Bottle makers pack empty bottles in film bags and stack the bags on pallets by hand, up to well above head height. They need a palletizer that takes each bag from an infeed conveyor and sets it on the stack beside it, always in the same direction. The bags are 1150 × 600 mm and 250 mm high. The pallets, 144 mm high, stand on a conveyor 190 mm above the floor.

The machine stands on one side of the pallets, on a concrete floor that may be drilled. Their other sides stay open for conveyors and trucks. It works in a dusty hall, inside the line's fence, and its control cabinet stands apart. Fitters must be able to move it over the floor by hand.

The maker is a small builder of packing machinery. Its milling machine travels only 406 mm, and its grinder takes no more than 0.5 mm off a face.

| Need | Target or limit |
|---|---|
| Payload | 30 kg |
| Speed along the line, up and down, across | 900, 560, 1000 mm/s |
| Places for a bag's middle | 1400 mm along the line, 850 mm across |
| Full stack, pallet included | 2500 mm above the conveyor |
| Length, moving parts included | 3300 mm at most |
| Width on the floor | 900 mm at most |
| Height, at its highest | 3600 mm at most |
| Mass | 800 kg at most |
| Supply | 220 V three-phase, 3.75 kW of motors; air at 6 bar |
| Loss of electric supply | bag stays held, nothing falls |
| Works cost | under 20,000 dollars |
| Volume | 40 a year |

## Design

**What the stack asks for**

The first layer's top lies at 190 + 144 + 250 = 584 mm above the floor, and the full stack's at 190 + 2500 = 2690 mm. The gripper must work at both heights, and at up to 1.4 m from whatever carries it, since the machine may stand on one side only. That long lever, the weight of the lifted parts and the grip on loose film are three load cases that matter.

**One column on a floor rail**

A portal would carry the bag between two supports, but its far legs would stand where the trucks pass. A fixed pillar with a swinging arm keeps that side open, but it turns the bag as it swings, and needs a fourth axis to turn it back. I choose three straight slides: a column that travels on a low base, an arm that climbs it, and a slide that runs along the arm. The bag never turns, and the base takes 780 mm of floor width, connector plate included.

**Holding film from above**

Clamps need gaps between bags, and a tight stack has none. So ten 60 mm bellows cups hold the bag's top, 950 × 450 mm between the outer centres. At 95 N each they hold 950 N. They pass side force only by friction, taken as 0.5, so the cups set the ramps. At 1.2, 1.6 and 2 m/s² for travel, reach and lift together, 30 kg asks 30 × (9.81 + 2 + 2.0/0.5) = 474 N, a factor of 2. Stop ramps of 2, 3 and 4 m/s² ask 631 N, a factor of 1.5. A flow valve for each cup throttles a leak, so that one open cup doesn't empty the others. The bars and the slide plate are aluminium, because their mass hangs at the arm's far end.

**Lifting without a counterweight**

Carriage, arm, slide and gripper come to about 156 kg, and 186 kg with the bag. A counterweight would add as much again to a machine of some 720 kg, and break the mass limit. So the motor carries it all: 186 × 9.81 = 1825 N, on a pinion of 36 mm pitch radius, is 66 N m. Through a 10:1 reducer that is 6.6 N m, too much for a 1.5 kW motor of 4.8 N m. A 20:1 worm box brings it to 3.3 N m before losses, and the drive is rated at 2100 N. At 3000 rpm the pinion still climbs at 565 mm/s. The motor's brake holds 8 N m.

**Travel and reach drives**

Some 475 kg travels. The stop ramp takes 475 × 2 = 950 N, against a rated 1500 N from a second 1.5 kW motor, a 10:1 planetary reducer and a pinion of 30 mm pitch radius. At the peak of 4500 N the teeth push with 4500 / cos 20° = 4.8 kN. The reducer's shaft is good for 3.2 kN, so a 6007 bearing in the reducer's mount supports the pinion beside its teeth.

The slide and bag, 52 kg, need only 52 × 3 = 156 N to stop; the reach drive is rated at 680 N. A motor on the slide would hang about 7 kg more at the tip. A toothed belt leaves the 0.75 kW motor and its reducer at the arm's root.

**Stiffness of column and arm**

If all 186 kg hung at the farthest reach, 1.4 m from the lift guides, the moment would be 2.6 kN m. The guide blocks stand 175 mm apart in height, so each of the four takes 2600 / 0.175 / 2 = 7.4 kN, against a rating of 38.7 kN. The column is four 70 × 70 × 4 mm tubes, joined into one section 165 mm deep. Its second moment is about 12 × 10⁶ mm⁴, which gives 18 MPa and lets the gripper sink about 4 mm. The cups' stems spring by 20 mm, so that is harmless except above a full stack.

The arm is a frame of 45 mm tube, 236 mm deep. Its top chords run 1231 mm between the posts' centres, with the slide beneath them. Half of 510 N at mid-span bends each by 0.3 mm, at less than 20 MPa beside a screw hole.

**Straight guides from a shop with a short mill**

The frames are up to almost 2.9 m long, and the mill travels 406 mm. Sending them out for machining would eat into the cost aim. So nothing long is milled. The rail pads of base and column are laid on a true bed, the frame is packed to them and stitched on, and they are ground by 0.5 mm. One rail of each of these pairs lies against datum pins, and the other is set parallel to it. Shim packs of 1.5 to 4.5 mm under the column's foot set it plumb; packs behind the arm's root plate set it level.

**Making forty a year**

Forty a year pays for no casting patterns or press tools. Frames are sawn S235 tube and flat bar, welded and painted. Covers and trays are laser-cut and bent. The two steel plates that ride on guide blocks are plasma-cut and ground on both sides. The pinions are hobbed from 42CrMo4 and hardened. Rails, racks, reducers, motors, cups, absorbers and bellows are bought.

**Ends of travel**

Sensors slow travel and reach to 250 mm/s before their limits: from 900 mm/s at 2 m/s² that takes 187 mm, and the sensor stands 190 mm ahead. Hydraulic absorbers are the hard stops. On travel, two of 330 J share 210 J of motion (the motor's rotor included) and 4500 N × 0.05 m = 225 J of drive work.

**Cables, assembly and service**

Three drag chains carry motor cables, the field bus and one air hose. All supplies enter at one plate at the base's end, with keyed sockets, an air union and an earth stud. Bellows cover the travel guides, and the lift guides below the arm. Above it, and on the arm itself, only the guide blocks' wipers keep dust out. Whether these, the open rack and the belt last in such dust isn't shown: their makers must be asked, and covers added if they don't.

The base is levelled on its castors, packed at its feet and anchored. Rails, travel carriage, column, travel drive, lift carriage and its drive, arm, slide, reach drive and gripper follow, and the bellows come last. Before the anchors are let go to move the machine, the outriggers are screwed on. The travel drive lifts out upward as one unit through a window in its plate. For the lift drive, the arm is set down on its bottom absorber, four screws and two dowels are drawn, and the drive slides off sideways.

**Check against the brief**

- Payload: the drives meet 30 kg; the cups' grip on real film is to be tested.
- Speeds: met. At 3000 rpm the gearing gives 942, 565 and 1040 mm/s.
- Places: met, with 1600 and 950 mm between the limits.
- Stack: the strokes meet it, as the cups' lips work from 568 to 2718 mm. Only 28 mm is left at the top, 24 once the column bends, so the last layer's bags must come in from a side that is still open, and whether a bag in loose film sags by less than that is to be tested; if not, the lift needs a longer stroke. A first layer thinner than 234 mm needs a higher conveyor and a lower stack.
- Length: met, 2920 mm with the gripper at its far end.
- Floor width: met, 780 mm in work, when the outriggers are off. With them on it is 655 + 440 = 1095 mm; whether the limit holds while it is rolled must be asked of the buyer.
- Height: met, about 3225 mm with the arm at its top stop.
- Mass: to be weighed. The first estimate is 650 kg, and adding up the pieces gives about 720 kg, or 740 kg with the outriggers.
- Moving by hand: it stays upright on two outriggers toward the pallets; the push that 740 kg ask on 63 mm wheels is to be measured. On the base's own castors the machine could be rolled only with the arm unbolted, since the arm brings the mass centre close to the front ones. For the same reason the machine works only when anchored. Even if the 156 kg of lifted parts hung 1 m out, the mass centre would lie 156 × 1000 / 720 = 217 mm before the base's middle. The outriggers' castors stand 605 mm before it, and their wheels at least 547 mm, however they swivel. So a push at 1.5 m height would need 720 × 9.81 × 0.33 / 1.5 = 1.55 kN to tip the machine, even with the slide run out. Should the front castors hang over a dip, the outriggers carry 720 × 9.81 × (217 + 190) / (605 + 190) = 3.6 kN. Even on one of them that is within its castor's 500 kg, and puts about 70 MPa on its 100 × 50 × 4 mm tube. Two M12 screws hold each to the front of a castor's pad, and its plate is 180 mm wide, to spread its push over the beam's 4 mm wall. In that case 3.6 × 365 / 67 = 20 kN presses on the wall at half its height; its strength must be worked out before release, and the beam given a thicker wall if it yields, since the bellows' guide strip leaves no room for a higher plate. They come off once the machine is anchored, before the pallets' conveyor is set beside it, and their screws go back into the pads; the front castors stay, since their feet carry the beam in work.
- Supply: met, 1.5 + 1.5 + 0.75 = 3.75 kW, with air at 6 bar.
- Loss of supply: to be tested with a bag on its way down. The ejector keeps its vacuum without current, as long as air comes. How long it does after the hall's compressor stops is a question for the buyer; a tank on the machine may be needed. The brake alone would stop the lift at about 8.5 m/s². With the level stops that would ask 765 N of the cups' 950, a factor of only 1.2. So a buffer in the console, at some cost, keeps the lift drive's controls, its brake and the safety relay alive for 1 s. The drive is set to run down its 4 m/s² ramp when its mains fail, which takes 560 / 4000 = 0.14 s, and only then does the brake fall in. That asks 631 N, a factor of 1.5. The sinking load itself feeds the drive's power stage: over the ramp's 39 mm it gives up 186 × 9.81 × 0.039 = 71 J of weight and 29 J of motion, before losses.
- Works cost: not costed. Before release, parts must be quoted and shop hours counted. Sawn tube, shims in place of long machining, and bought drives serve it.
- Volume: the processes need no product tooling, but 52 / 40 leaves 1.3 weeks for each machine, and whether the shop's hours fit isn't worked out yet.

Two weak spots remain. The lift drive's two pull dowels will need fitting by hand on some machines. The belt, the lift's pinion and its rack above the arm run open, and rely on the line's fence.

design.py (build123d, millimetres) builds the pieces and their assembly, and ends with product, the parts list, where each made piece names the folder of its shop programs. Its other words: bodies: what moves as one, the first standing still; joins: how the copies of a body hold; joints: a tree, each at 0 in the pose drawn; stops: copies that meet at the end of a range; couples: gears, screws, belts and cables; followers: pushed along until they touch; cables: drawn only; order: each copy with the way it comes from, and how far; show: about six seconds of the product at work; stands: false if it is held, hung or bolted down; mounted: what a wall, door or bench holds; beside: lies by the product; yearly: how many are made in a year; spec: the ratings, loads, sizes and flows of such a product; drives: what moves each axis; tools: tool points with their payload; unit: two parts of one bought reducer or screw. Part 1 of 5:

FILE: design.py
"""Single-column linear palletizer for bagged bottles: travel (x), lift (z), reach (y) and a frame of ten suction cups."""
import math
from contextlib import contextmanager
from functools import cache
from itertools import cycle

from build123d import *


# ---------------------------------------------------------------- pose and strokes
COLUMN_X, ARM_Z, SLIDE_Y = 585, 1688, -880  # column's middle, underside of the arm, slide's middle
TRAVEL, LIFT, REACH = (-1575, 225), (-945, 1275), (-705, 301)  # from hard stop to hard stop
X_OVERRUN, Z_OVERRUN, Y_OVERRUN = 100, 35, 28  # the limits answer so far before these stops
X_SLOWING, Y_SLOWING = 190, 160  # so far before the limits, sensors bring travel and reach down their stop ramps to 250 mm/s

# ---------------------------------------------------------------- standard parts
PITCH = {4: 0.7, 5: 0.8, 6: 1, 8: 1.25, 10: 1.5, 12: 1.75, 16: 2}
CLEAR = {4: 4.5, 5: 5.5, 6: 6.6, 8: 9, 10: 11, 12: 13.5, 16: 17.5}
CAP_HEAD = {4: (7, 3), 5: (8.5, 4), 6: (10, 5), 8: (13, 6), 10: (16, 8), 12: (18, 10)}  # ISO 4762: head, key
BUTTON_HEAD = {4: (7.6, 2.2, 2.5), 6: (10.5, 3.3, 4)}  # ISO 7380: head, height, key
SUNK_HEAD, SUNK_KEY = 2.24, {5: 3, 6: 4, 8: 5, 10: 6}  # ISO 10642: head over thread, key
COUNTERBORE = {6: (11, 6.5), 10: (18, 11)}  # DIN 974: diameter, depth
HEXAGON = {5: (8, 3.5, 4.7), 6: (10, 4, 5.2), 8: (13, 5.3, 6.8), 16: (24, 10, 14.8)}  # across flats, ISO 4017 head, ISO 4032 nut
WASHER = {6: (6.4, 12, 1.6), 8: (8.4, 16, 1.6), 10: (10.5, 20, 2), 16: (17, 30, 3)}  # ISO 7089
SERRATED = (6.4, 11, 0.7)  # DIN 6798 A, pressed flat
DOWEL_D, DOWEL_L, DOWEL_DEPTH = 8, 30, 16  # ISO 2338 m6; the depth of a blind hole
DOWEL_GRIP = DOWEL_D - 0.02  # reamed P7 in the plate that keeps the dowel, H7 in the piece that it locates
PULL_THREAD = (5, 8)  # ISO 8735: the thread by which a dowel is drawn out of a blind hole, and its depth
BEARING, BALL_D = {6004: (20, 42, 12), 6005: (25, 47, 12), 6007: (35, 62, 14)}, 8
G18, G18_PITCH, G18_CORE = 9.73, 0.907, 8.8  # G1/8 air port
# A shock absorber takes the energy of full speed, and over its stroke the work of the drive's peak force and of the weight:
# travel 210 + 225 = 435 J on two; reach 34 + 50 = 84 J; lift 50 + 184 = 234 J at the bottom, and 50 + 99 = 149 J at the top
X_ABSORBER = dict(d=33, body=140, stroke=50, rod=10, button=25, nut=41, joules=330)
Z_ABSORBER = {**X_ABSORBER, "body": 130, "stroke": 25, "joules": 300}
Y_ABSORBER = dict(d=25, body=115, stroke=25, rod=8, button=18, nut=32, joules=210)
ABSORBERS = {"travel": X_ABSORBER, "reach": Y_ABSORBER, "bottom": Z_ABSORBER, "top": Y_ABSORBER}
ABSORBER_PITCH, ABSORBER_NUT_T, BUTTON_H, GLAND_L, PISTON_L, STROKE_SPARE = 1.5, 8, 8, 10, 5, 1
SENSOR_D, SENSOR_PITCH, SENSOR_L, SENSOR_TAIL, SENSOR_GAP = 12, 1, 58, 20, 2  # M12 x 1 inductive sensor
SENSOR_SPARE, SENSOR_NUT = 12, (17, 4)  # thread left to set the gap; its lock nut
SOCKET_D, SOCKET_PITCH, SOCKET_L, SOCKET_THREAD, SHELL_L = 20, 1.5, 22, 16, 50  # M23 panel socket on an M20 x 1.5 thread; its back shell
POWER_CODES, SIGNAL_CODES = {"A": 60, "B": 120, "C": 180}, {"A": 40, "B": 80, "C": 100, "D": 150}  # degrees to the second key: no plug fits another socket
HUB_L, HUB_W, HUB_H, HUB_EAR, HUB_PLUG = 164, 44, 20, 8, 14  # eight-port M12 distributor
HUB_SCREWS = [(0, -72), (0, 72)]
HUB_PORTS = [(x, y) for x in (-11, 11) for y in (-24, 0, 24, 48)]
HUB_IN, HUB_OUT = (-11, -48), (11, -48)  # bus and supply, on connectors with a coding of their own
EARTH_T, EARTH_L, EARTH_D, GROMMET_LIP = 1, 22, 7, 2  # ring terminal M6, and the rubber round a cable way
LEAD_IN, GRIND, FACING = 0.5, 0.3, 0.5  # chamfer of seats, bores and shaft ends; what is ground off a plate, and off a seat
SHIM, SHIM_T = 40, 3  # a pack of slotted shims, made up from 1.5 to 4.5 thick to suit
DOWEL_SLIP = DOWEL_D + 0.2  # in a plate that tilts on its shims


def row(pitch, count):
    return [(k - (count - 1) / 2) * pitch for k in range(count)]


def grid(xs, ys):
    return [(x, y) for x in xs for y in ys]


def both(size):
    return (-size, size)


def ring(diameter):
    """Four holes on a circle, at 45 degrees."""
    return grid(both(diameter / math.sqrt(8)), both(diameter / math.sqrt(8)))


# Profile rails. Size 30 with flanged blocks carries travel and lift; size 25, tapped from behind, with square blocks, the reach.
BIG = dict(length=2520, w=28, h=26, waist=20.5, holes=row(80, 32), hole=9, head=14, sink=12, top=42, gap=6,
           flange=90, flange_t=16, body=58, caps=97.4, steel=70, taps=grid(both(26), both(36)), tap=10, deep=16)
SMALL = dict(length=1184, w=23, h=22, waist=16.6, holes=row(60, 19), thread=6, thread_l=12, top=40, gap=5.5,
             flange=48, flange_t=10, body=48, caps=84, steel=58, taps=grid(both(17.5), both(17.5)), tap=6, deep=8)
# The frames are too long for the mill, and the grinder takes off only 0.5, so shims take up the 3 mm that a welded frame may be out
# Each frame is welded complete, with every bracket, tray and trough, and stress-relieved. The column is then set plumb on shim packs under its foot,
# and the arm level on packs behind its root plate: those two faces are ground flat, and needn't come square. The reach pads are ground as loose bars.
# The long pads are the last welds of base and column: they lie clamped face down on a true bed, the frame is packed to them, and short, balanced
# stitches hold them. The frame is straightened until a straightedge shows 0.2, and they are ground. The packing under the pads is left out
PAD_STOCK, PAD_W = 10, 50
PAD = PAD_STOCK - FACING
PIN_D, PIN_L = 5, 14  # one rail of each size 30 pair is pushed against a row of datum pins, and the other is set parallel to it
BIG_PINS = grid(row(480, 6), [(BIG["w"] + PIN_D) / 2])

# Racks and pinions
X_GEAR = dict(module=2, teeth=30, face=23, bore=22, key=6, keyway=13.8, rack=24, rack_teeth=358, behind=310, holes=row(125, 18), screw=6, sink=7, back=8)
Z_GEAR = dict(module=3, teeth=24, face=28, bore=25, key=8, keyway=15.8, rack=29, rack_teeth=264, behind=118, holes=row(125, 20), screw=8, sink=8, back=9)
PRESSURE_ANGLE, BACKLASH = 20, 0.15
X_PINION_R, Z_PINION_R = (g["module"] * g["teeth"] / 2 for g in (X_GEAR, Z_GEAR))
KEYS = {6: (6, 3.5), 8: (7, 4)}  # DIN 6885: height, depth in the shaft

# Servo motors and reducers
MOTOR_100 = dict(frame=100, pilot=95, circle=115, screw=8, stack=105, cap=32, rotor=52, plate_side=-1)  # 1.5 kW, an estimate: 4.8 N m is 21 kPa of shear in the air gap
MOTOR_BRAKED = {**MOTOR_100, "stack": 115, "cap": 24, "plate_side": 1}
MOTOR_80 = dict(frame=80, pilot=70, circle=90, screw=6, stack=115, cap=32, rotor=40, plate_side=-1)  # 0.75 kW
MOTORS = {"travel": MOTOR_100, "lift": MOTOR_BRAKED, "reach": MOTOR_80}
MOTOR_FLANGE, MOTOR_SHAFT, MOTOR_SHAFT_L, MOTOR_PLUG, POWER_PLUG_Z, BRAKE_L = 12, 19, 40, 18, 45, 20
RATING_PLATE, RATING_PLATE_Z, CAP_BOSS = (30, 36, 0.8), 80, (56, 3)  # width, height, thickness; the round lid over the encoder
MOTOR_WALL, MOTOR_SHIELD, MOTOR_JOURNAL, MOTOR_SHOULDER, MOTOR_KEY = 7, 10, 20, 26, 15
MOTOR_THREAD, FACE_THREAD, SHAFT_THREAD, COUPLING_D = 16, 14, 22, 34
PLANET_D, PLANET_PILOT, PLANET_CIRCLE, PLANET_RATIO = 90, 68, 80, 10
PLANET_FLANGE, PLANET_NOSE, PLANET_RING, PLANET_L = 20, 28, 99, 148  # ends of the square flange, the output housing, the ring gear and the adapter
PLANET_SPIGOT, ADAPTER_FLANGE, ADAPTER_PLUG = 5, 24, 14  # the plug closes the way to the input's clamp screw
PLANET_COLLAR, PLANET_SHAFT_L, HUB_LENGTH, PLANET_KEY_L = 17, 53, 38, 32  # the hub's seat begins at the collar
PLANET_BORE, COLLAR_D, SUN_D, SUN_Z = 72, 30, 14, 62
PLANET_KEY_Z, PLANET_SEAT = -(PLANET_COLLAR + PLANET_SHAFT_L) / 2, (PLANET_PILOT, PLANET_SPIGOT + 1)
WORM_CENTRES, WORM_RATIO, WORM_PILOT, WORM_CIRCLE, WORM_SPIGOT = 63, 20, 80, 95, 4
WORM_NECK, WORM_W, WORM_HALF, WORM_BACK, WORM_FRONT, WORM_TOP = 10, 100, 70, 66, 98, 90
WORM_PAD, WORM_RECESS, WORM_HUB, WORM_HUB_OUT, WORM_COVER = (20, 36), 14, 40, 4, 112
WORM_RIM, WORM_POCKET, WORM_RIBS, OIL_PLUG, OIL_PLUG_Y = 5, 8, 8, 14, 26
WORM_D, WHEEL_D, WHEEL_W = 24, 100, 30
WORM_MID, WORM_FAR = WORM_NECK + WORM_W / 2, WORM_NECK + WORM_W
WORM_AXIS = Location(Plane((-WORM_CENTRES, 0, WORM_MID), (-1, 0, 0), (0, 1, 0)))
END_WASHER = [(35, 6)]
PILOT_PLAY, RUN_PLAY, SLEEVE_PLAY, END_PLAY = 0.05, 0.1, 0.2, 0.1  # on the diameter of a pilot, a journal, a sleeve; at a shoulder

# ---------------------------------------------------------------- base
BASE_L, BEAM, BEAM_WALL, BEAM_Y, BEAM_Z = 2820, 100, 4, 190, 135
BEAM_TOP, BEAM_OUT, BEAM_IN = BEAM_Z + BEAM, BEAM_Y + BEAM / 2, BEAM_Y - BEAM / 2
X_SEAT = BEAM_TOP + PAD
CROSS_H, CROSS_Z, CROSS_XS = 50, 168, row(680, 5)
DECK_L, DECK_W, DECK_T, DECK_GAP, DECK_STRIP_W = 2660, 135, 2, 6, 90  # two halves, and a strip over their seam
DECK_SCREW_XS = CROSS_XS[1:-1]
KEEL_L, KEEL_H, KEEL_WALL, KEEL_XS = 560, 40, 3, row(750, 3)
CASTOR_XS, CASTOR_PAD_L, CASTOR_PAD_T, CASTOR_PLATE, CASTOR_PLATE_T = row(750, 4), 110, 30, 96, 7
CASTOR_H, CASTOR_SCREWS = BEAM_Z - CASTOR_PAD_T, grid(both(38), both(38))
CASTOR_BODY, CASTOR_SKIRT, CASTOR_SPINDLE, CASTOR_OFF, CASTOR_FOOT, CASTOR_SWIVEL = 94, -74, 16, 10, (60, 26), 80
THUMBWHEEL, THUMBWHEEL_ZS, CASTOR_AXLE, CASTOR_WHEEL = 66, (-50, -28), (-58, 0, -64), (63, 30, 10)
OUTRIGGER_XS, OUTRIGGER_L, OUTRIGGER_PLATE, OUTRIGGER_SCREW_XS = CASTOR_XS[::3], 400, (180, 82, 15), both(20)
LEG_X, LEG_W, LEG_T, LEG_H, FOOT_L, FOOT_T = 1360, 120, 15, 168, 85, 20
LEG_SCREW_XS, LEG_SCREW_Z = both(18), 164
FOOT_GUSSET, FOOT_GUSSET_T = (50, 22), 8
STUD_L, STUD_HOLE = 88, 20  # an M16 chemical anchor, whose 18 mm drill passes foot and pad; its 125 mm in the floor are left out
FOOT_Y = BEAM_OUT + LEG_T + FOOT_L / 2
END_W, END_T, END_TOP, STOP_T = BEAM, 15, 358, 12
BELLOWS_HALF, BELLOWS_Z, BELLOWS_TOP, BELLOWS_FOLD, BELLOWS_L, BELLOWS_END, FRAME_T = 260, 240, 365, 30, 195, 12, 3
BELLOWS_SCREW_Z, BELLOWS_SCREW_YS = 347, both(30)
BELLOWS_SCREWS = [(y + dy, BELLOWS_SCREW_Z - BELLOWS_Z) for y in both(BEAM_Y) for dy in BELLOWS_SCREW_YS]
STRIP_L, STRIP_H, STRIP_T, STRIP_XS = 2790, 50, 3, row(520, 6)
STRIP_MIDDLE_XS, STRIP_FAR_HOLE = STRIP_XS[2:-2], 5.5  # the middle pair locates the strip; the far holes are wide, under their screws' heads
RACK_PAD_W, RACK_PAD_Y = 90, 170
FLAG_L, FLAG_H, FLAG_T, FLAG_Z = X_SLOWING + X_OVERRUN + 10, 25, 6, 214
VENT = 4.5  # in tubes that the welds close
SPARE_R, SPARE_SWEEP, SPARE_FOLDS, SPARE_AT, SPARE_TURN = 285, 122, 52, (-270, -640), 39  # a spare lift bellows

# ---------------------------------------------------------------- travel carriage
CARRIAGE_LEFT, CARRIAGE_RIGHT, CARRIAGE_HALF, PLATE_T = -195, 375, 240, 20
CARRIAGE_Z = X_SEAT + BIG["top"]
GROUND_T = PLATE_T - 2 * GRIND  # the plates on guide blocks are ground on both sides
CARRIAGE_TOP = CARRIAGE_Z + GROUND_T
X_DRIVE, DRIVE_WINDOW = (302, 97), (82, 82, 12)  # the whole drive lifts out through it
X_BLOCKS = grid((-130, X_DRIVE[0]), both(BEAM_Y))
X_BLOCK_SCREWS = [(x + u, y + v) for x, y in X_BLOCKS for u, v in BIG["taps"]]
FLANGE_SCREW_YS, FLANGE_Z = row(90, 4), 245
BUFFER_Z, POST_STUD, STUD_THREAD = CARRIAGE_Z + GROUND_T / 2, 30, 22
X_STOP_X = COLUMN_X + CARRIAGE_RIGHT + FRAME_T + TRAVEL[1]  # the absorbers' noses stand 12 before the closed bellows
ABSORBER_POST_D, ABSORBER_POST_L, ABSORBER_POST_THREAD = 50, 120, 55
X_RACK_Y = X_DRIVE[1] + X_PINION_R
MOUNT_L, MOUNT_EAR, MOUNT_T, MOUNT_R, MOUNT_BOSS, MOUNT_DROP = 142, 50, 16, 10, 76, 34  # its boss hangs through the carriage plate
MOUNT_H, MOUNT_HOLE, MOUNT_SCREWS = MOUNT_T + MOUNT_DROP, 12.5, grid(both(60), both(14))  # wide holes, so that it shifts to set the backlash
MOUNT_SEAT = [PLANET_SEAT, (BEARING[6007][1], MOUNT_H)]
JACK_BLOCK, JACK_BLOCK_Y, JACK_BLOCK_SCREWS = (50, 16, 20), -63, grid(both(17), [0])  # its screw pushes the mount toward the rack
X_PINION = [(2 * (X_PINION_R + X_GEAR["module"]), X_GEAR["face"]), (42, 4), (35.01, BEARING[6007][2]), (34.99, 18)]  # teeth, shoulder, bearing seat, hub
X_LIMIT_XS = row(X_OVERRUN + 10, 2)
X_SENSOR_XS = [X_LIMIT_XS[0] - X_SLOWING, *X_LIMIT_XS, X_LIMIT_XS[1] + X_SLOWING]  # a slow-down and a limit for each end
X_SENSOR_MID, X_SENSOR_HOLE, X_SENSOR_HOLE_D = (CARRIAGE_LEFT + CARRIAGE_RIGHT) / 2, (0, 110), 25  # the hole is for their leads
X_SENSOR_Y = -BEAM_IN + FLAG_T + SENSOR_GAP + SENSOR_L
SENSOR_BRACKET, SENSOR_BRACKET_SCREWS = (2 * X_SENSOR_XS[-1] + 30, 45, 86, 4), grid(row(190, 3), [30])  # length, foot, leg, thickness
CARRIAGE_EARTHS = grid((-70, -40), [130])

# ---------------------------------------------------------------- column
POST, POST_WALL, POST_X, POST_GAP, POST_L, FACE_Y = 70, 4, 105, 25, 2820, -140
FRONT_Y, REAR_Y = FACE_Y + POST / 2, FACE_Y + 1.5 * POST + POST_GAP
BACK_Y, COLUMN_HALF = REAR_Y + POST / 2, POST_X + POST / 2
COLUMN_FOOT_Z, COLUMN_FOOT_T = CARRIAGE_TOP + SHIM_T, 25 - FACING
COLUMN_Z = COLUMN_FOOT_Z + COLUMN_FOOT_T
COLUMN_MID, COLUMN_TOP, CAP_T = COLUMN_Z + POST_L / 2, COLUMN_Z + POST_L, 4
FOOT_HALF, FOOT_FRONT, FOOT_BACK = 180, -219, 85
FOOT_BOLTS = grid(row(46, 4), [-192]) + grid(row(90, 4), [60])
FOOT_DOWELS = grid(both(160), [-57])
Z_RAIL_Z, Z_SEAT = 1885, FACE_Y - PAD
TIE, TIE_WALL, STOP_BAR_T = 50, 3, 25
SPACER_ZS = [COLUMN_TOP - TIE / 2 - 305 * k for k in range(9)]
COVER_HALF, COVER_LEG, COVER_L, SHEET_T, COVER_ZS = 248, 42, 1395, 2, (1068, 2464)  # two lengths for the brake
COVER_SCREWS = grid(row(430, 4), both(POST_X))
SERVICE_Z, REGULATOR_OFF, REGULATOR_Z = 960, 55, 26  # distributor and air regulator on the column's back
WAY_X, WAY_Z, WAY_SIZE, WAY_R, LEAD_HOLE_Z, LEAD_HOLE = -172, 740, (100, 56), 12, 1120, 30  # cable ways in the cover
BOOT_X, BOOT_HALF, BOOT_FRONT, BOOT_Z, BOOT_L, BOOT_FOLD, BOOT_SCREW_IN = 16, 200, -222, 405, 222, 26, 18
BOOT_LEFT_END = -152  # its left wing ends ahead of the lift chain's trough
BOOT_DEPTH, PLEAT_PITCH, PLEAT_DEPTH = BACK_Y - BOOT_FRONT, 10, 7
BOOT_WINGS = (0, BACK_Y - BOOT_LEFT_END)
BEARER_W, BEARER_H, BEARER_L = 60, 30, 205
SKIRT_T, SKIRT_LIP, SKIRT_SCREW_XS, BOOT_SCREW_XS = 3, 38, both(130), both(100)
BOOT_SCREWS = grid([BOOT_X + x for x in BOOT_SCREW_XS], [BOOT_DEPTH - BOOT_SCREW_IN])
BOOT_INSERTS = grid([BOOT_X + x for x in BOOT_SCREW_XS], [BOOT_L - BELLOWS_END / 2])  # in the front of its free end
SWITCH_PLATE_Y, SWITCH_PLATE_H, SWITCH_PLATE_T, HOME_RISE = -99, 130, 6, 50
SWITCH_BODY, SWITCH_SCREWS, LEVER_L, ROLLER_D = (30, 80, 32), grid(both(10), [52]), 45, 18
SWITCH_LOW, LEVER_Z, LEVER_T, ROLLER_W, SPINDLE, LEVER_TRIP, LEVER_SWING = 14, 48, 4, 14, 8, 20, 70
LEAD_D, CLIP_T, CLIP_W, CLIP_OFF = 4.5, 1.5, 9, 12  # leads of switches and sensors, and the clip behind each switch
SWITCH_LEAD = Z_OVERRUN + round(LEVER_L * math.sin(math.radians(LEVER_TRIP)))  # from where the cam meets the roller to the hard stop

# ---------------------------------------------------------------- lift carriage
LIFT_HALF, LIFT_H, LIFT_Z = 205, 275, 1727.5
LIFT_Y = Z_SEAT - BIG["top"]  # the plate's back
LIFT_FRONT, LIFT_LOW = LIFT_Y - GROUND_T, LIFT_Z - LIFT_H / 2
Z_BLOCKS = grid(both(POST_X), both(87.5))
Z_BLOCK_SCREWS = [(x + v, z + u) for x, z in Z_BLOCKS for u, v in BIG["taps"]]
STRIKER_X, STRIKER_W, STRIKER_D = 40, 35, 45  # on the left the striker for the stops, on the right the cam for the switches
STRIKER_Z, STRIKER_H, STRIKER_SCREW_ZS, STRIKER_THREAD = 1660, 200, (-55, -15, 25), 40
CAM_Z, CAM_W, CAM_H, CAM_D, CAM_SCREW_ZS = 1615, 25, 75, 35, (-10, 25)
STRIKER_SCREWS = [(-STRIKER_X, STRIKER_Z - LIFT_Z + z) for z in STRIKER_SCREW_ZS] + [(STRIKER_X, CAM_Z - LIFT_Z + z) for z in CAM_SCREW_ZS]
LIFT_EARTH = (-186, -70)
HITCH, HITCH_DROP = (240, 33, 25, 3), 17  # length, foot, leg, thickness; from the lift plate down to the bellows' inserts
HITCH_Y = BOOT_FRONT - HITCH[3] - 1
SWITCH_ZS = (CAM_Z - CAM_H / 2 + LIFT[0] + SWITCH_LEAD - ROLLER_D / 2, CAM_Z + CAM_H / 2 + LIFT[1] - SWITCH_LEAD + ROLLER_D / 2)
LOW_STOP_Z, HIGH_STOP_Z = 500, SPACER_ZS[0]  # the bottom absorber stands inside the bellows; the top one rides on the striker, behind the plate
Z_NOSES = (STRIKER_Z - STRIKER_H / 2 + LIFT[0], HIGH_STOP_Z - STOP_BAR_T / 2 - LIFT[1])
STOP_BAR_L, STOP_BAR_W, ABSORBER_SEAT = 43, 30, 50
Z_STOP_Y = FACE_Y - ABSORBER_SEAT / 2
TIE_ZS = [*SPACER_ZS[::3], LOW_STOP_Z]
Z_DRIVE_Y, Z_DRIVE_Z, Z_RACK_PAD_YS = -48, 1714, (6, 28)  # from the pitch line: the pad begins behind the pinion's tips
Z_RACK_Y, Z_RACK_X = Z_DRIVE_Y + Z_PINION_R, COLUMN_HALF + PAD  # the rack is set to the pinion within its screw holes
GEARBOX_PLATE_H, GEARBOX_PLATE_BACK, GEARBOX_SCREW_ZS, GEARBOX_DOWEL_ZS = 160, 62, row(42, 4), both(42)
SPIGOT_PLAY, BEARING_FLOAT = 0.5, 1.5  # under the worm box's spigot; between that and the 6005's outer ring
GEARBOX_SEAT = [(WORM_PILOT, WORM_SPIGOT + SPIGOT_PLAY), (BEARING[6005][1], PLATE_T)]
Z_PINION_X, Z_PINION = 150, [(2 * (Z_PINION_R + Z_GEAR["module"]), Z_GEAR["face"]), (38, 7)]
Z_PINION_L = sum(length for _, length in Z_PINION)
Z_BEARING_X = LIFT_HALF - WORM_SPIGOT - BEARING_FLOAT - BEARING[6005][2]
Z_SHAFT = [(24.99, Z_PINION_L - 1), (30, Z_BEARING_X - Z_PINION_X - Z_PINION_L), (25.01, BEARING[6005][2]), (24.99, 117.5)]
Z_SHAFT_KEYS, Z_SHAFT_THREAD = [(17, 32), (110, 80)], 16  # middle, length
Z_SPACER = [(30, BEARING_FLOAT + WORM_SPIGOT + WORM_HUB_OUT)]

# ---------------------------------------------------------------- arm
TUBE, TUBE_WALL, CHORD_WALL, ARM_HALF, ARM_H, TIP_Y = 45, 3, 4, 160, 236, -1790
CHORD_X, ARM_POST_YS = ARM_HALF - TUBE / 2, (-1697.5, -466.5)
ROOT_T, ROOT_Z, ROOT_H = PLATE_T - FACING, 1600, 227
ROOT_LOW, ROOT_HIGH = grid((-96, -22, 22, 96), [25]), grid((-96, -52, 52, 96), [205])  # the upper screws stand clear of the reach drive's cheek
ROOT_Y, ROOT_SCREWS, ROOT_DOWELS = LIFT_FRONT - SHIM_T - ROOT_T, ROOT_LOW + ROOT_HIGH, grid(both(96), [115])
LOWER_L, LOWER_Y = ROOT_Y - TIP_Y, (ROOT_Y + TIP_Y) / 2
UPPER_L, UPPER_Y = ARM_POST_YS[1] - ARM_POST_YS[0] + TUBE, sum(ARM_POST_YS) / 2
LOWER_TOP, UPPER_Z = ARM_Z + TUBE, ARM_Z + ARM_H - TUBE
BRACE_ANGLE, BRACE_RUN = 32, ROOT_Y - ARM_POST_YS[1] - TUBE / 2
BRACE_L = BRACE_RUN / math.cos(math.radians(BRACE_ANGLE))
UPPER_HOLES, LOWER_HOLES = (-1573, -1319, -1065, -811), (-1482, -1445)  # tapped M5 and left empty
ARM_GUSSET, ARM_GUSSET_T = (240, ARM_Z - ROOT_Z), 10
Y_PAD_L, Y_PAD_W, Y_SEAT = 1100, 35, UPPER_Z - PAD
Y_RAIL_SCREWS, DRIVER_HOLE = grid(SMALL["holes"], [0]), 13  # the rails' screws go in through the top of their chord
SLIDE_TOP, BELT_POST_H = Y_SEAT - SMALL["top"], 40
BELT_PITCH, BELT_W, PULLEY_TEETH, BELT_BACK, BELT_LAND = 8, 30, 26, 1.55, 0.69  # HTD 8M
BELT_TOOTH = [(2.9, 0), (2.2, 2.0), (1.0, 3.15)]  # half a tooth: along, depth
PULLEY_R, IDLER_Y, BELT_SPAN = PULLEY_TEETH * BELT_PITCH / (2 * math.pi), -1752, 182 * BELT_PITCH
PULLEY_Z = round(SLIDE_TOP + BELT_POST_H + BELT_BACK + PULLEY_R, 1)
Y_DRIVE_Y = IDLER_Y + BELT_SPAN
STAND_PLATE_W, STAND_L, STAND_W, STAND_T, STAND_SCREW_XS, STAND_SLOT = 70, 190, 70, 15, both(76), 8
IDLER_PLATE_OFF, DRIVE_PLATE_OFF = 3, 11  # from each plate's middle to its stand's
STAND_Z, DRIVE_PLATE_T, DRIVE_FOOT_T = LOWER_TOP + PLATE_T, STAND_T, PLATE_T  # the drive's plate is the thinner, for its slots
JACK_Z = DRIVE_PLATE_T + DRIVE_FOOT_T / 2
CHEEK_Z, CHEEK_T, CHEEK_OUT, CHEEK_OVER, CHEEK_LIP, CHEEK_SCREW_YS = STAND_Z + STAND_T, 15, 54, 35, 36, both(22)
CHEEK_IN = CHEEK_OUT - CHEEK_T
CHEEK_SCREWS = grid(both(CHEEK_OUT - CHEEK_T / 2), CHEEK_SCREW_YS)
Y_REDUCER_X, MOTOR_CHEEK_W, MOTOR_CHEEK_SCREW_YS = -PLANET_COLLAR - HUB_LENGTH / 2, 100, row(22, 3)  # the drive pulley runs on the reducer's own bearings
MOTOR_CHEEK_SCREWS = grid([Y_REDUCER_X + CHEEK_T / 2], MOTOR_CHEEK_SCREW_YS)
MOTOR_CHEEK_SEAT = [PLANET_SEAT, (COLLAR_D + 10, CHEEK_T)]
CHEEK_SEAT = [(BEARING[6004][1], BEARING[6004][2]), (CHEEK_LIP, CHEEK_T)]
SLEEVE_L, JOURNAL_L = CHEEK_IN - HUB_LENGTH / 2, 14
IDLER_KEY = (JOURNAL_L + CHEEK_IN, PLANET_KEY_L)
IDLER_SHAFT = [(20.01, JOURNAL_L), (26, SLEEVE_L), (21.99, HUB_LENGTH - 1), (20.01, SLEEVE_L + JOURNAL_L + 1)]
IDLER_SLEEVE = [(26, SLEEVE_L)]
LUG_W, LUG_T, LUG_H, JACK_L = 40, 10, 42, 35  # belt tensioner
Y_STOP_XS, Y_SENSOR_X, TAB_W, TAB_L, TAB_T = both(80), -92, 25, 40, 4
Y_STOP_W, Y_STOP_T, Y_STOP_BACK = 45, 20, 37  # the stops stand so far behind their absorbers' noses
DUCT_L, DUCT_W, DUCT_H, DUCT_Y, DUCT_SCREWS, DUCT_SLOT_PITCH = 720, 25, 52, -1020, both(300), 12
ARM_HUB_Y = -590

# ---------------------------------------------------------------- slide and gripper
SLIDE_W, SLIDE_T, SLIDE_HALF, SLIDE_TONGUE, TONGUE_Y, NOTCH_R = 170, 18, 162, 238, -15, 10
SLIDE_Z = SLIDE_TOP - SLIDE_T
SLIDE_ENDS = (SLIDE_Y + REACH[0] - SLIDE_W / 2, SLIDE_Y + REACH[1] + SLIDE_W / 2)
Y_SENSOR_YS = [end + way * off for end, way in zip(SLIDE_ENDS, (1, -1)) for off in (Y_OVERRUN, Y_OVERRUN + Y_SLOWING)]  # a limit and a slow-down at each end
Y_BLOCKS = grid(both(CHORD_X), both(42.5))
Y_BLOCK_SCREWS = [(x + u, y + v) for x, y in Y_BLOCKS for u, v in SMALL["taps"]]
CLAMP_W, CLAMP_TEETH, CLAMP_T, CLAMP_SCREWS, POST_SCREWS = 60, 14, 14, grid(both(23), row(28, 4)), grid([0], both(35))
CLAMP_L = CLAMP_TEETH * BELT_PITCH
GRIP_Y, GRIP_Z, PROFILE, PROFILE_L, SLOT_OFF, SLOT_LIP = SLIDE_Y + 30, 1600, 60, 860, 15, 2.2  # 60 x 60 profile, slot 8
HANGER_X, HANGER_W, HANGER_T, HANGER_SCREW_YS = 74, 160, 12, row(60, 3)
HANGER_Z = GRIP_Z + PROFILE + HANGER_T
HANGER_H = SLIDE_Z - HANGER_Z
HANGER_FOOT_SCREWS = grid(both(40), [GRIP_Y - SLIDE_Y + y for y in both(SLOT_OFF)])
EJECTOR_SIZE, EJECTOR_Z, EJECTOR_SCREWS, EJECTOR_OUTLETS = (130, 62, 22), 1772, grid(both(56), [0]), both(45)
EJECTOR_INLETS, EJECTOR_WAY = [(15, 18), (42, 18)], 22  # air and control, through the hanger
BRACKET_L, BRACKET_T, BRACKET_SCREW_YS = 260, 20, both(100)
BAR_T, END_BAR_W, END_BAR_L, MIDDLE_BAR_W, MIDDLE_BAR_L = 15, 65, 500, 40, 460
CUP_X, END_CUP_YS, MIDDLE_CUP_YS = 475, (-225, -58, 58, 225), both(205)
CUPS = grid(both(CUP_X), END_CUP_YS) + grid([0], MIDDLE_CUP_YS)
CUP_D, CUP_H, STEM_DROP, STEM_TOP, STEM_THREAD, STEM_SLEEVE, STEM_NUT = 60, 38, 69, 55, 16, 30, 8
HOLDER_D, HOLDER_H, HOLDER_HEX, STEM_STROKE = 40, 5, 4, 20  # the cone on which a cup sits
MANIFOLD_X, MANIFOLD_SIZE, MANIFOLD_PORT_YS, MANIFOLD_SCREW_YS, FITTING_L = 330, (35, 100, 22), both(30), both(SLOT_OFF), 21
MANIFOLD_SCREW_X, PORT_DEPTH, FITTING_THREAD = 11, 8, 6
MANIFOLD_INLET, FLOW_VALVE_L, ORIFICE = 3, 33, 0.7  # a cup that leaks draws 5 of its station's 60 l/min
LOOP_AT, LOOP_R, LOOP_TURN = (COLUMN_X - 86, SLIDE_Y - 292, ARM_Z - 182), 172, 7  # the spare length of one hose, to be tied up for work

# ---------------------------------------------------------------- drag chains
# Rolling, the bends go half the stroke: x 270 to 1170, z 1903 to 3013, y -1693 to -1190. Each tray is long enough for that.
X_CHAIN = dict(r=80, h=45, w=95, side=10, bar=5, pitch=62, driven=460, anchored=855, screws=grid([20], both(24)))
Z_CHAIN = {**X_CHAIN, "driven": 690, "anchored": 530}
Y_CHAIN = dict(r=65, h=30, w=55, side=7, bar=3.5, pitch=41, driven=440, anchored=210, screws=grid([20], both(13)))
CHAIN_PLAY, ANCHOR_T, ANCHOR_CHEEK, ANCHOR_TAIL, ANCHOR_SCREWS = 0.5, 4, 3, 44, grid((-12, -32), [0])
CHAIN_LIFT = SHEET_T + ANCHOR_T + CHAIN_PLAY  # from the underside of a tray to its chain
X_CHAIN_AT = (1058, 318, CARRIAGE_Z + X_CHAIN["h"] / 2 - X_CHAIN["r"])  # the middle of each bend
Z_CHAIN_AT = (COLUMN_X - COLUMN_HALF - CHAIN_LIFT - Z_CHAIN["h"] / 2 - Z_CHAIN["r"], -92, 2375)
Y_CHAIN_AT = (COLUMN_X - 204, -1340, SLIDE_TOP + Y_CHAIN["h"] / 2 - Y_CHAIN["r"])
X_TRAY, Z_TRAY, Y_TRAY = (2500, 108, 40), (2320, 108, 28), (1000, 2 * (COLUMN_X - ARM_HALF - Y_CHAIN_AT[0]), 30)  # length, width, sides
TROUGH_Z, Y_TRAY_Y = 1960, -1200
X_TRAY_Z = X_CHAIN_AT[2] - X_CHAIN["r"] - X_CHAIN["h"] / 2 - CHAIN_LIFT
Y_TRAY_Z = Y_CHAIN_AT[2] - Y_CHAIN["r"] - Y_CHAIN["h"] / 2 - CHAIN_LIFT
TRAY_ARM = (40, 20, 2, 132)
CONNECTOR_PLATE, CONNECTOR_Y, CONNECTOR_Z, BASE_EARTH = (220, 200, 6), 330, 185, (25, 70)  # at the base's far left corner
SOCKETS = [(x, y) for y in row(50, 4) for x in (-30, -80)]
X_BRACKET_W, X_BRACKET_T, X_BRACKET_SCREWS = 70, 6, grid(both(20), [225])
X_BRACKET_X = X_CHAIN_AT[0] - X_CHAIN["driven"] + X_BRACKET_W / 2 - COLUMN_X
Z_BRACKET_H, Z_BRACKET_T, Z_BRACKET_SCREWS = 70, 5, grid([-186], both(20))
Z_BRACKET_X = Z_CHAIN_AT[0] - Z_CHAIN["r"] + Z_CHAIN["h"] / 2 - COLUMN_X
Z_BRACKET_Z = Z_CHAIN_AT[2] - Z_CHAIN["driven"] + Z_BRACKET_H / 2
Z_BRACKET = (Z_BRACKET_H, -ARM_HALF - 8 - Z_BRACKET_X, Z_CHAIN_AT[1] + Z_CHAIN["w"] / 2 - LIFT_FRONT + Z_BRACKET_T, Z_BRACKET_T)
SKIRT = (2 * FOOT_HALF, BOOT_Z - CARRIAGE_TOP - 1, SKIRT_LIP, SKIRT_T)
BEND_R = 1.5  # inside radius of bent sheet, in thicknesses


# ================================================================ frames and features
def frame(x_dir, z_dir):
    return lambda x=0, y=0, z=0: Location(Plane((x, y, z), x_dir, z_dir))


top, under = frame((1, 0, 0), (0, 0, 1)), frame((1, 0, 0), (0, 0, -1))
front, back = frame((1, 0, 0), (0, -1, 0)), frame((-1, 0, 0), (0, 1, 0))
right, left = frame((0, 1, 0), (1, 0, 0)), frame((0, -1, 0), (-1, 0, 0))
upright, behind = frame((0, 0, 1), (0, -1, 0)), frame((0, 0, 1), (0, 1, 0))
across, hanging = frame((0, 1, 0), (0, 0, 1)), frame((0, 1, 0), (0, 0, -1))
ON, BELOW = (Align.CENTER, Align.CENTER, Align.MIN), (Align.CENTER, Align.CENTER, Align.MAX)


def spots(face, points, z=0):
    return [face * Pos(x, y, z) for x, y in points]


def block(xs, ys, zs, mode=Mode.ADD):
    with Locations((xs[0], ys[0], zs[0])):
        Box(xs[1] - xs[0], ys[1] - ys[0], zs[1] - zs[0], align=Align.MIN, mode=mode)


def rod(d, z0, z1, at=Location(), mode=Mode.ADD):
    with Locations(at * Pos(0, 0, z0)):
        Cylinder(d / 2, z1 - z0, align=ON, mode=mode)


def revolved(outline):
    """A solid of revolution about z from (radius, z) corners."""
    with BuildPart() as body:
        with BuildSketch(Plane.XZ):
            Polygon(*outline, align=None)
        revolve(axis=Axis.Z)
    return body.part


def hexagon(flats, z0, z1):
    with BuildPart() as prism:
        with BuildSketch(Plane.XY.offset(z0)):
            RegularPolygon(flats / 2, 6, major_radius=False)
        extrude(amount=z1 - z0)
    return prism.part


def drill(face, points, d, depth):
    """Holes into a face. A hole of a thread's own diameter is tapped through."""
    with Locations(*spots(face, points)):
        Cylinder(d / 2, depth, align=BELOW, mode=Mode.SUBTRACT)


def tap(face, points, d, depth, pitch=None):
    """Blind tapped holes: the drill goes three pitches deeper and leaves its point."""
    pitch = pitch or PITCH[d]
    core, floor = round(d - pitch, 1) / 2, -depth - 3 * pitch
    tool = revolved([(0, 0), (d / 2, 0), (d / 2, -depth), (core, -depth), (core, floor), (0, floor - 0.6 * core)])
    with Locations(*spots(face, points)):
        add(tool, mode=Mode.SUBTRACT)


def dowel_holes(face, points):
    """Blind reamed holes, which end in the drill's point."""
    r = DOWEL_D / 2
    with Locations(*spots(face, points)):
        add(revolved([(0, 0), (r, 0), (r, -DOWEL_DEPTH), (0, -DOWEL_DEPTH - 0.6 * r)]), mode=Mode.SUBTRACT)


def counterbore(face, points, d, depth):
    with Locations(*spots(face, points)):
        CounterBoreHole(CLEAR[d] / 2, COUNTERBORE[d][0] / 2, COUNTERBORE[d][1], depth)


def countersink(face, points, d, depth):
    with Locations(*spots(face, points)):
        CounterSinkHole(CLEAR[d] / 2, SUNK_HEAD * d / 2, depth, counter_sink_angle=90)


def seat(steps, thickness):
    """A stepped bore from the top of a plate, widest first: (diameter, depth), with a lead-in."""
    outline, z = [(0, thickness), (steps[0][0] / 2 + LEAD_IN, thickness)], thickness - LEAD_IN
    for d, depth in steps:
        outline += [(d / 2, z), (d / 2, z := thickness - depth)]
    add(revolved([*outline, (0, z)]), mode=Mode.SUBTRACT)


def keyseat(d, z, length, width):
    """The pocket of a DIN 6885 key, on the +x side of a shaft along z."""
    with BuildPart() as pocket:
        with BuildSketch(Plane.YZ.offset(d / 2 - KEYS[width][1])):
            with Locations((0, z)):
                SlotOverall(length, width, rotation=90)
        extrude(amount=KEYS[width][0])
    return pocket.part


def box_tube(w, h, wall, length):
    """A hollow section along x, about its middle."""
    with BuildPart() as tube:
        with BuildSketch(Plane.YZ):
            RectangleRounded(w, h, 2 * wall)
            RectangleRounded(w - 2 * wall, h - 2 * wall, wall, mode=Mode.SUBTRACT)
        extrude(amount=length / 2, both=True)
    return tube.part


def channel(length, width, sides, t=SHEET_T):
    """Bent sheet along x: the web lies on z = 0, both sides stand up."""
    with BuildPart() as sheet:
        with BuildSketch(Plane.YZ):
            with Locations((0, sides)):
                RectangleRounded(width, 2 * sides, (BEND_R + 1) * t)
                RectangleRounded(width - 2 * t, 2 * (sides - t), BEND_R * t, mode=Mode.SUBTRACT)
                Rectangle(width, sides, align=(Align.CENTER, Align.MIN), mode=Mode.SUBTRACT)
        extrude(amount=length / 2, both=True)
    return sheet.part


def angle(length, foot, leg, t):
    """Bent sheet along x: the foot lies on z = 0 toward +y, the leg stands at y = 0."""
    with BuildPart() as sheet:
        with Locations((0, foot)):
            add(channel(length, 2 * foot, leg, t))
        block(both(length), (foot, 2 * foot), (0, leg), Mode.SUBTRACT)
    return sheet.part


def gusset(run, rise, t, nose=5):
    with BuildPart() as plate:
        with BuildSketch():
            Polygon((0, 0), (run, 0), (run, nose), (nose, rise), (0, rise), align=None)
        extrude(amount=t)
    return plate.part


def contour(steps):
    """(radius, z) corners of a turned piece from its (diameter, length) steps, every outer edge broken."""
    corners, z = [], 0
    for k, (d, length) in enumerate(steps):
        r, before, after = d / 2, steps[k - 1][0] if k else 0, steps[k + 1][0] if k + 1 < len(steps) else 0
        corners += [(r - LEAD_IN, z), (r, z + LEAD_IN)] if before < d - 2 * LEAD_IN else [(r, z)]
        z += length
        corners += [(r, z - LEAD_IN), (r - LEAD_IN, z)] if after < d - 2 * LEAD_IN else [(r, z)]
    return corners


def turned(steps, bore=0, lead=LEAD_IN):
    length, r = sum(size for _, size in steps), bore / 2
    inside = [(r + lead, length), (r, length - lead), (r, lead), (r + lead, 0)] if bore and lead else [(r, length), (r, 0)]
    return revolved(contour(steps) + inside)


def height(steps):
    return sum(length for _, length in steps)


# ================================================================ base
@cache
def make_base_beam():
    with BuildPart() as beam:
        add(box_tube(BEAM, BEAM, BEAM_WALL, BASE_L))
        drill(top(z=BEAM / 2), grid(BIG["holes"], [0]), CLEAR[8], BEAM_WALL)  # room for the taps of the rail pad
        drill(front(y=-BEAM / 2), grid(STRIP_XS, [BELLOWS_Z - STRIP_H / 2 - BEAM_Z - BEAM / 2]), 4, BEAM_WALL)
        drill(front(y=-BEAM / 2), grid([x + dx for x in both(LEG_X) for dx in LEG_SCREW_XS], [LEG_SCREW_Z - BEAM_Z - BEAM / 2]), 6, BEAM_WALL)
    return beam.part


@cache
def make_cross_tube():
    with BuildPart() as tube:
        add(box_tube(BEAM, CROSS_H, BEAM_WALL, 2 * BEAM_IN))
        drill(under(z=-CROSS_H / 2), [(0, 0)], VENT, BEAM_WALL)
        drill(top(z=CROSS_H / 2), [(0, 0)], 4, BEAM_WALL)
    return tube.part


@cache
def make_keel():
    """Doubles the beam between two castors; its ends are mitred."""
    with BuildPart() as keel:
        with BuildSketch(Plane.XZ):
            Trapezoid(KEEL_L, KEEL_H, 45, rotation=180)
        extrude(amount=BEAM / 2, both=True)
        add(box_tube(BEAM, KEEL_H, KEEL_WALL, KEEL_L), mode=Mode.INTERSECT)
    return keel.part


@cache
def make_deck():
    with BuildPart() as deck:
        Box(DECK_L, DECK_W, DECK_T, align=ON)
    return deck.part


@cache
def make_deck_strip():
    with BuildPart() as strip:
        Box(DECK_L, DECK_STRIP_W, DECK_T, align=ON)
        drill(top(z=DECK_T), grid(DECK_SCREW_XS, [0]), CLEAR[4], DECK_T)
    return strip.part


@cache
def make_rail_pad():
    """Seat of a size 30 profile rail: M8 at 80."""
    with BuildPart() as pad:
        Box(BIG["length"], PAD_W, PAD, align=ON)
        drill(top(z=PAD), grid(BIG["holes"], [0]), 8, PAD)
    return pad.part


def rack_length(gear):
    return gear["rack_teeth"] * math.pi * gear["module"]


def rack_middle(gear, pinion):
    """Where the rack's middle lies along its axis, so that a gap faces the pinion."""
    return pinion - gear["behind"] * math.pi * gear["module"] + rack_length(gear) / 2


def rack_holes(gear):
    return grid(gear["holes"], [gear["rack"] - gear["module"] - gear["back"]])


X_RACK_X, Z_RACK_Z = rack_middle(X_GEAR, COLUMN_X + X_DRIVE[0]), rack_middle(Z_GEAR, Z_DRIVE_Z)


@cache
def make_rail_and_rack_pad():
    """The far rail and the rack share one seat, so that they stay parallel."""
    with BuildPart() as pad:
        Box(BIG["length"], RACK_PAD_W, PAD, align=ON)
        drill(top(0, BEAM_Y - RACK_PAD_Y, PAD), grid(BIG["holes"], [0]), 8, PAD)
        drill(top(0, BEAM_Y - RACK_PAD_Y, PAD), BIG_PINS, PIN_D, PAD)
        drill(top(X_RACK_X, X_RACK_Y - RACK_PAD_Y, PAD), rack_holes(X_GEAR), X_GEAR["screw"], PAD)
    return pad.part


@cache
def make_end_plate():
    with BuildPart() as plate:
        block(both(END_W / 2), (0, END_TOP - BEAM_Z), (0, END_T))
        countersink(top(z=END_T), grid(BELLOWS_SCREW_YS, [BELLOWS_SCREW_Z - BEAM_Z]), 6, END_T)
    return plate.part


@cache
def make_stop_block():
    with BuildPart() as plate:
        block(both(END_W / 2), (0, END_TOP - BEAM_TOP), (0, STOP_T))
        drill(top(z=STOP_T), grid(BELLOWS_SCREW_YS, [BELLOWS_SCREW_Z - BEAM_TOP]), CLEAR[6], STOP_T)
        drill(top(z=STOP_T), [(0, BUFFER_Z - BEAM_TOP)], 8, STOP_T)
    return plate.part


@cache
def make_absorber_post():
    """Holds a shock absorber out beyond a closed bellows"""
    with BuildPart() as post:
        Cylinder(ABSORBER_POST_D / 2, ABSORBER_POST_L, align=ON)
        tap(under(), [(0, 0)], 8, STUD_THREAD)
        tap(top(z=ABSORBER_POST_L), [(0, 0)], X_ABSORBER["d"], ABSORBER_POST_THREAD, ABSORBER_PITCH)
    return post.part

@cache
def make_castor_pad():
    with BuildPart() as pad:
        Box(CASTOR_PAD_L, BEAM, CASTOR_PAD_T, align=ON)
        tap(top(z=CASTOR_PAD_T), CASTOR_SCREWS, 8, 16)
    return pad.part


@cache
def make_outrigger_seat():
    """A castor pad to whose front an outrigger is screwed; the weld above it is ground flush. In work the screws stay in it, and keep dust out."""
    with BuildPart() as pad:
        add(make_castor_pad())
        tap(back(0, BEAM / 2, CASTOR_PAD_T / 2), grid(OUTRIGGER_SCREW_XS, [0]), 12, 42)
    return pad.part


@cache
def make_outrigger_tube():
    return box_tube(BEAM, CROSS_H, BEAM_WALL, OUTRIGGER_L)


@cache
def make_outrigger_plate():
    width, h, t = OUTRIGGER_PLATE
    with BuildPart() as plate:
        block(both(width / 2), (0, h), (0, t))
        drill(top(z=t), grid(OUTRIGGER_SCREW_XS, [CASTOR_PAD_T / 2]), CLEAR[12], t)
    return plate.part


@cache
def make_leg():
    with BuildPart() as leg:
        block(both(LEG_W / 2), (0, LEG_H), (0, LEG_T))
        drill(top(z=LEG_T), grid(LEG_SCREW_XS, [LEG_SCREW_Z - FOOT_T]), CLEAR[6], LEG_T)
    return leg.part


@cache
def make_foot():
    with BuildPart() as foot:
        Box(FOOT_L, LEG_W, FOOT_T, align=ON)
        drill(top(z=FOOT_T), [(0, 0)], STUD_HOLE, FOOT_T)
    return foot.part


@cache
def make_foot_gusset():
    return gusset(*FOOT_GUSSET, FOOT_GUSSET_T)


@cache
def make_floor_pad():
    """A packer. The castors jack the base up and level it, the pad is slid under and shimmed, and the floor is drilled through foot and pad."""
    with BuildPart() as pad:
        block((-FOOT_L / 2, FOOT_L / 2 + LEG_T), both(LEG_W / 2), (0, FOOT_T))
        drill(top(z=FOOT_T), [(0, 0)], STUD_HOLE, FOOT_T)
    return pad.part


@cache
def make_guide_strip():
    """The bellows slide on its upper edge."""
    with BuildPart() as strip:
        Box(STRIP_L, STRIP_H, STRIP_T, align=ON)
        drill(top(z=STRIP_T), grid(STRIP_MIDDLE_XS, [0]), CLEAR[4], STRIP_T)
        drill(top(z=STRIP_T), [(x, 0) for x in STRIP_XS if x not in STRIP_MIDDLE_XS], STRIP_FAR_HOLE, STRIP_T)
    return strip.part


@cache
def make_bellows_frame():
    with BuildPart() as plate:
        block(both(BELLOWS_HALF), (0, BELLOWS_TOP - BELLOWS_Z), (0, FRAME_T))
        block(both(BELLOWS_HALF - BELLOWS_FOLD), (0, BELLOWS_TOP - BELLOWS_Z - BELLOWS_FOLD), (0, FRAME_T), Mode.SUBTRACT)
        drill(top(z=FRAME_T), BELLOWS_SCREWS, CLEAR[6], FRAME_T)
    return plate.part


@cache
def make_sensor_flag():
    with BuildPart() as flag:
        Box(FLAG_L, FLAG_H, FLAG_T, align=ON)
    return flag.part


@cache
def make_tray_arm():
    return box_tube(*TRAY_ARM)


def anchor_screws(chain, bend):
    """Where a drag chain's end bracket is screwed to its tray, whose x runs toward the chain's bend."""
    return [(bend - chain["anchored"] + along, side) for along, side in ANCHOR_SCREWS]


@cache
def make_travel_tray():
    with BuildPart() as tray:
        add(channel(*X_TRAY))
        drill(top(z=SHEET_T), anchor_screws(X_CHAIN, X_CHAIN_AT[0]), CLEAR[5], SHEET_T)
    return tray.part


@cache
def make_connector_plate():
    with BuildPart() as plate:
        Box(*CONNECTOR_PLATE, align=ON)
        drill(top(z=CONNECTOR_PLATE[2]), SOCKETS, SOCKET_D, CONNECTOR_PLATE[2])
        drill(top(z=CONNECTOR_PLATE[2]), [BASE_EARTH], 6, CONNECTOR_PLATE[2])
    return plate.part


# ================================================================ travel carriage
def chain_screws(chain):
    """Where a drag chain's driven end is screwed down, in the chain's own frame, on the inner side of the loop."""
    return [(-chain["driven"] + along, side) for along, side in chain["screws"]]


@cache
def make_carriage_plate():
    """On four size 30 flanged blocks: M10 at 72 x 52."""
    with BuildPart() as plate:
        block((CARRIAGE_LEFT, CARRIAGE_RIGHT), both(CARRIAGE_HALF), (0, GROUND_T))
        face = top(z=GROUND_T)
        counterbore(face, X_BLOCK_SCREWS, 10, GROUND_T)
        drill(face, FOOT_BOLTS, 16, GROUND_T)
        drill(face, FOOT_DOWELS, DOWEL_GRIP, GROUND_T)
        with BuildSketch():
            with Locations(X_DRIVE):
                RectangleRounded(*DRIVE_WINDOW)
        extrude(amount=GROUND_T, mode=Mode.SUBTRACT)
        drill(face * Pos(*X_DRIVE), MOUNT_SCREWS, 10, GROUND_T)
        drill(face * Pos(*X_DRIVE) * Pos(0, JACK_BLOCK_Y), JACK_BLOCK_SCREWS, 6, GROUND_T)
        drill(face, [X_SENSOR_HOLE], X_SENSOR_HOLE_D, GROUND_T)
        drill(face * Pos(X_BRACKET_X, 0), X_BRACKET_SCREWS, 6, GROUND_T)
        drill(face, CARRIAGE_EARTHS, 6, GROUND_T)
        tap(under(X_SENSOR_MID, X_SENSOR_Y), SENSOR_BRACKET_SCREWS, 6, 10)
        for end in (left(CARRIAGE_LEFT), right(CARRIAGE_RIGHT)):
            tap(end, grid(FLANGE_SCREW_YS, [GROUND_T / 2]), 6, 12)
    return plate.part


@cache
def make_carriage_flange():
    """The free end of a bellows is screwed to it."""
    with BuildPart() as plate:
        block(both(BELLOWS_HALF), (FLANGE_Z - BELLOWS_Z, BELLOWS_TOP - BELLOWS_Z), (0, FRAME_T))
        block(both(BELLOWS_HALF - BELLOWS_FOLD), (0, CARRIAGE_Z - BELLOWS_Z), (0, FRAME_T), Mode.SUBTRACT)
        drill(top(z=FRAME_T), BELLOWS_SCREWS + grid(FLANGE_SCREW_YS, [BUFFER_Z - BELLOWS_Z]), CLEAR[6], FRAME_T)
    return plate.part


@cache
def make_reducer_mount():
    """Stands on the carriage plate: the pilot of a size 90 planetary reducer, and in line below it the bore in which a 6007 bearing floats.
    At the drive's peak of 4.8 kN on the teeth, that bearing takes 7 kN of its static 10.2, and the reducer 2.2 of its 3.2."""
    r = BEARING[6007][1] / 2
    with BuildPart() as mount:
        with BuildSketch() as outline:
            Rectangle(PLANET_D, PLANET_D)
            Rectangle(MOUNT_L, MOUNT_EAR)
            fillet(outline.vertices(), MOUNT_R - 1)
        extrude(amount=MOUNT_T)
        with BuildSketch():
            RectangleRounded(MOUNT_BOSS, MOUNT_BOSS, MOUNT_R)
        extrude(amount=-MOUNT_DROP)
        seat(MOUNT_SEAT, MOUNT_T)
        with Locations((0, 0, -MOUNT_DROP)):
            Cone(r + LEAD_IN, r, LEAD_IN, align=ON, mode=Mode.SUBTRACT)
        counterbore(under(z=-MOUNT_DROP), ring(PLANET_CIRCLE), 6, MOUNT_H)
        drill(top(z=MOUNT_T), MOUNT_SCREWS, MOUNT_HOLE, MOUNT_T)
    return mount.part


@cache
def make_jack_block():
    _, width, h = JACK_BLOCK
    with BuildPart() as bar:
        Box(*JACK_BLOCK, align=ON)
        drill(top(z=h), JACK_BLOCK_SCREWS, CLEAR[6], h)
        drill(front(0, -width / 2, h / 2), [(0, 0)], 8, width)
    return bar.part


def involute(gear):
    """The outline of a spur gear, one tooth on +x; the tips reach a little past the turned blank."""
    m, n, alpha = gear["module"], gear["teeth"], math.radians(PRESSURE_ANGLE)
    pitch = m * n / 2
    base, root, tip = pitch * math.cos(alpha), pitch - 1.25 * m, pitch + 1.05 * m

    def half(r):
        roll = math.acos(min(base / r, 1))
        return (math.pi * m / 2 - BACKLASH) / (2 * pitch) + math.tan(alpha) - alpha - math.tan(roll) + roll

    def polar(r, turn):
        return Vector(r * math.cos(turn), r * math.sin(turn))

    with BuildSketch() as outline:
        with BuildLine():
            for k in range(n):
                mid, step = 2 * math.pi * k / n, 2 * math.pi / n
                for side in (-1, 1):
                    Line(polar(root, mid + side * half(root)), polar(base, mid + side * half(base)))
                    ThreePointArc(*(polar(r, mid + side * half(r)) for r in (base, pitch, tip)))
                Line(polar(tip, mid - half(tip)), polar(tip, mid + half(tip)))
                Line(polar(root, mid + half(root)), polar(root, mid + step - half(root)))
        make_face()
    return outline.sketch


def pinion(gear, steps):
    with BuildPart() as wheel:
        extrude(involute(gear), amount=height(steps), dir=(0, 0, 1))
        add(turned(steps, gear["bore"]), mode=Mode.INTERSECT)
        block((0, gear["keyway"]), both(gear["key"] / 2), (0, height(steps)), Mode.SUBTRACT)  # DIN 6885 keyway
    return wheel.part


@cache
def make_travel_pinion():
    return pinion(X_GEAR, X_PINION)


@cache
def make_end_washer():
    with BuildPart() as washer:
        add(turned(END_WASHER))
        countersink(top(z=height(END_WASHER)), [(0, 0)], 8, height(END_WASHER))
    return washer.part


@cache
def make_travel_chain_bracket():
    with BuildPart() as plate:
        block(both(X_BRACKET_W / 2), (X_BRACKET_SCREWS[0][1] - 12, X_CHAIN_AT[1] + X_CHAIN["w"] / 2), (0, X_BRACKET_T))
        drill(top(z=X_BRACKET_T), X_BRACKET_SCREWS, CLEAR[6], X_BRACKET_T)
        drill(top(X_CHAIN_AT[0] - COLUMN_X - X_BRACKET_X, X_CHAIN_AT[1], X_BRACKET_T), chain_screws(X_CHAIN), 5, X_BRACKET_T)
    return plate.part


@cache
def make_sensor_bracket():
    with BuildPart() as bracket:
        add(angle(*SENSOR_BRACKET))
        drill(top(z=SENSOR_BRACKET[3]), SENSOR_BRACKET_SCREWS, CLEAR[6], SENSOR_BRACKET[3])
        drill(front(), grid(X_SENSOR_XS, [CARRIAGE_Z - FLAG_Z]), SENSOR_D, SENSOR_BRACKET[3])
    return bracket.part


# ================================================================ column
@cache
def make_column_foot():
    """Its underside is ground flat after welding; the shims under its bolts set the column plumb."""
    with BuildPart() as foot:
        block(both(FOOT_HALF), (FOOT_FRONT, FOOT_BACK), (0, COLUMN_FOOT_T))
        drill(top(z=COLUMN_FOOT_T), FOOT_BOLTS, CLEAR[16], COLUMN_FOOT_T)
        drill(top(z=COLUMN_FOOT_T), FOOT_DOWELS, DOWEL_SLIP, COLUMN_FOOT_T)
        tap(front(y=FOOT_FRONT), grid(SKIRT_SCREW_XS, [COLUMN_FOOT_T / 2]), 6, 12)
    return foot.part


@cache
def make_front_post():
    with BuildPart() as post:
        add(box_tube(POST, POST, POST_WALL, POST_L))
        drill(top(Z_RAIL_Z - COLUMN_MID, 0, POST / 2), grid(BIG["holes"], [0]), CLEAR[8], POST_WALL)
        drill(back(-COLUMN_MID, POST / 2, FRONT_Y - Z_CHAIN_AT[1]), [(-z, side) for z, side in anchor_screws(Z_CHAIN, Z_CHAIN_AT[2])], 5, POST_WALL)
    return post.part


@cache
def make_rear_post():
    heights = [z + dz for z in COVER_ZS for dz, _ in COVER_SCREWS[::2]] + [SERVICE_Z + dz for _, dz in HUB_SCREWS]
    with BuildPart() as post:
        add(box_tube(POST, POST, POST_WALL, POST_L))
        drill(under(-COLUMN_MID, 0, -POST / 2), grid(heights, [0]), 4, POST_WALL)
    return post.part
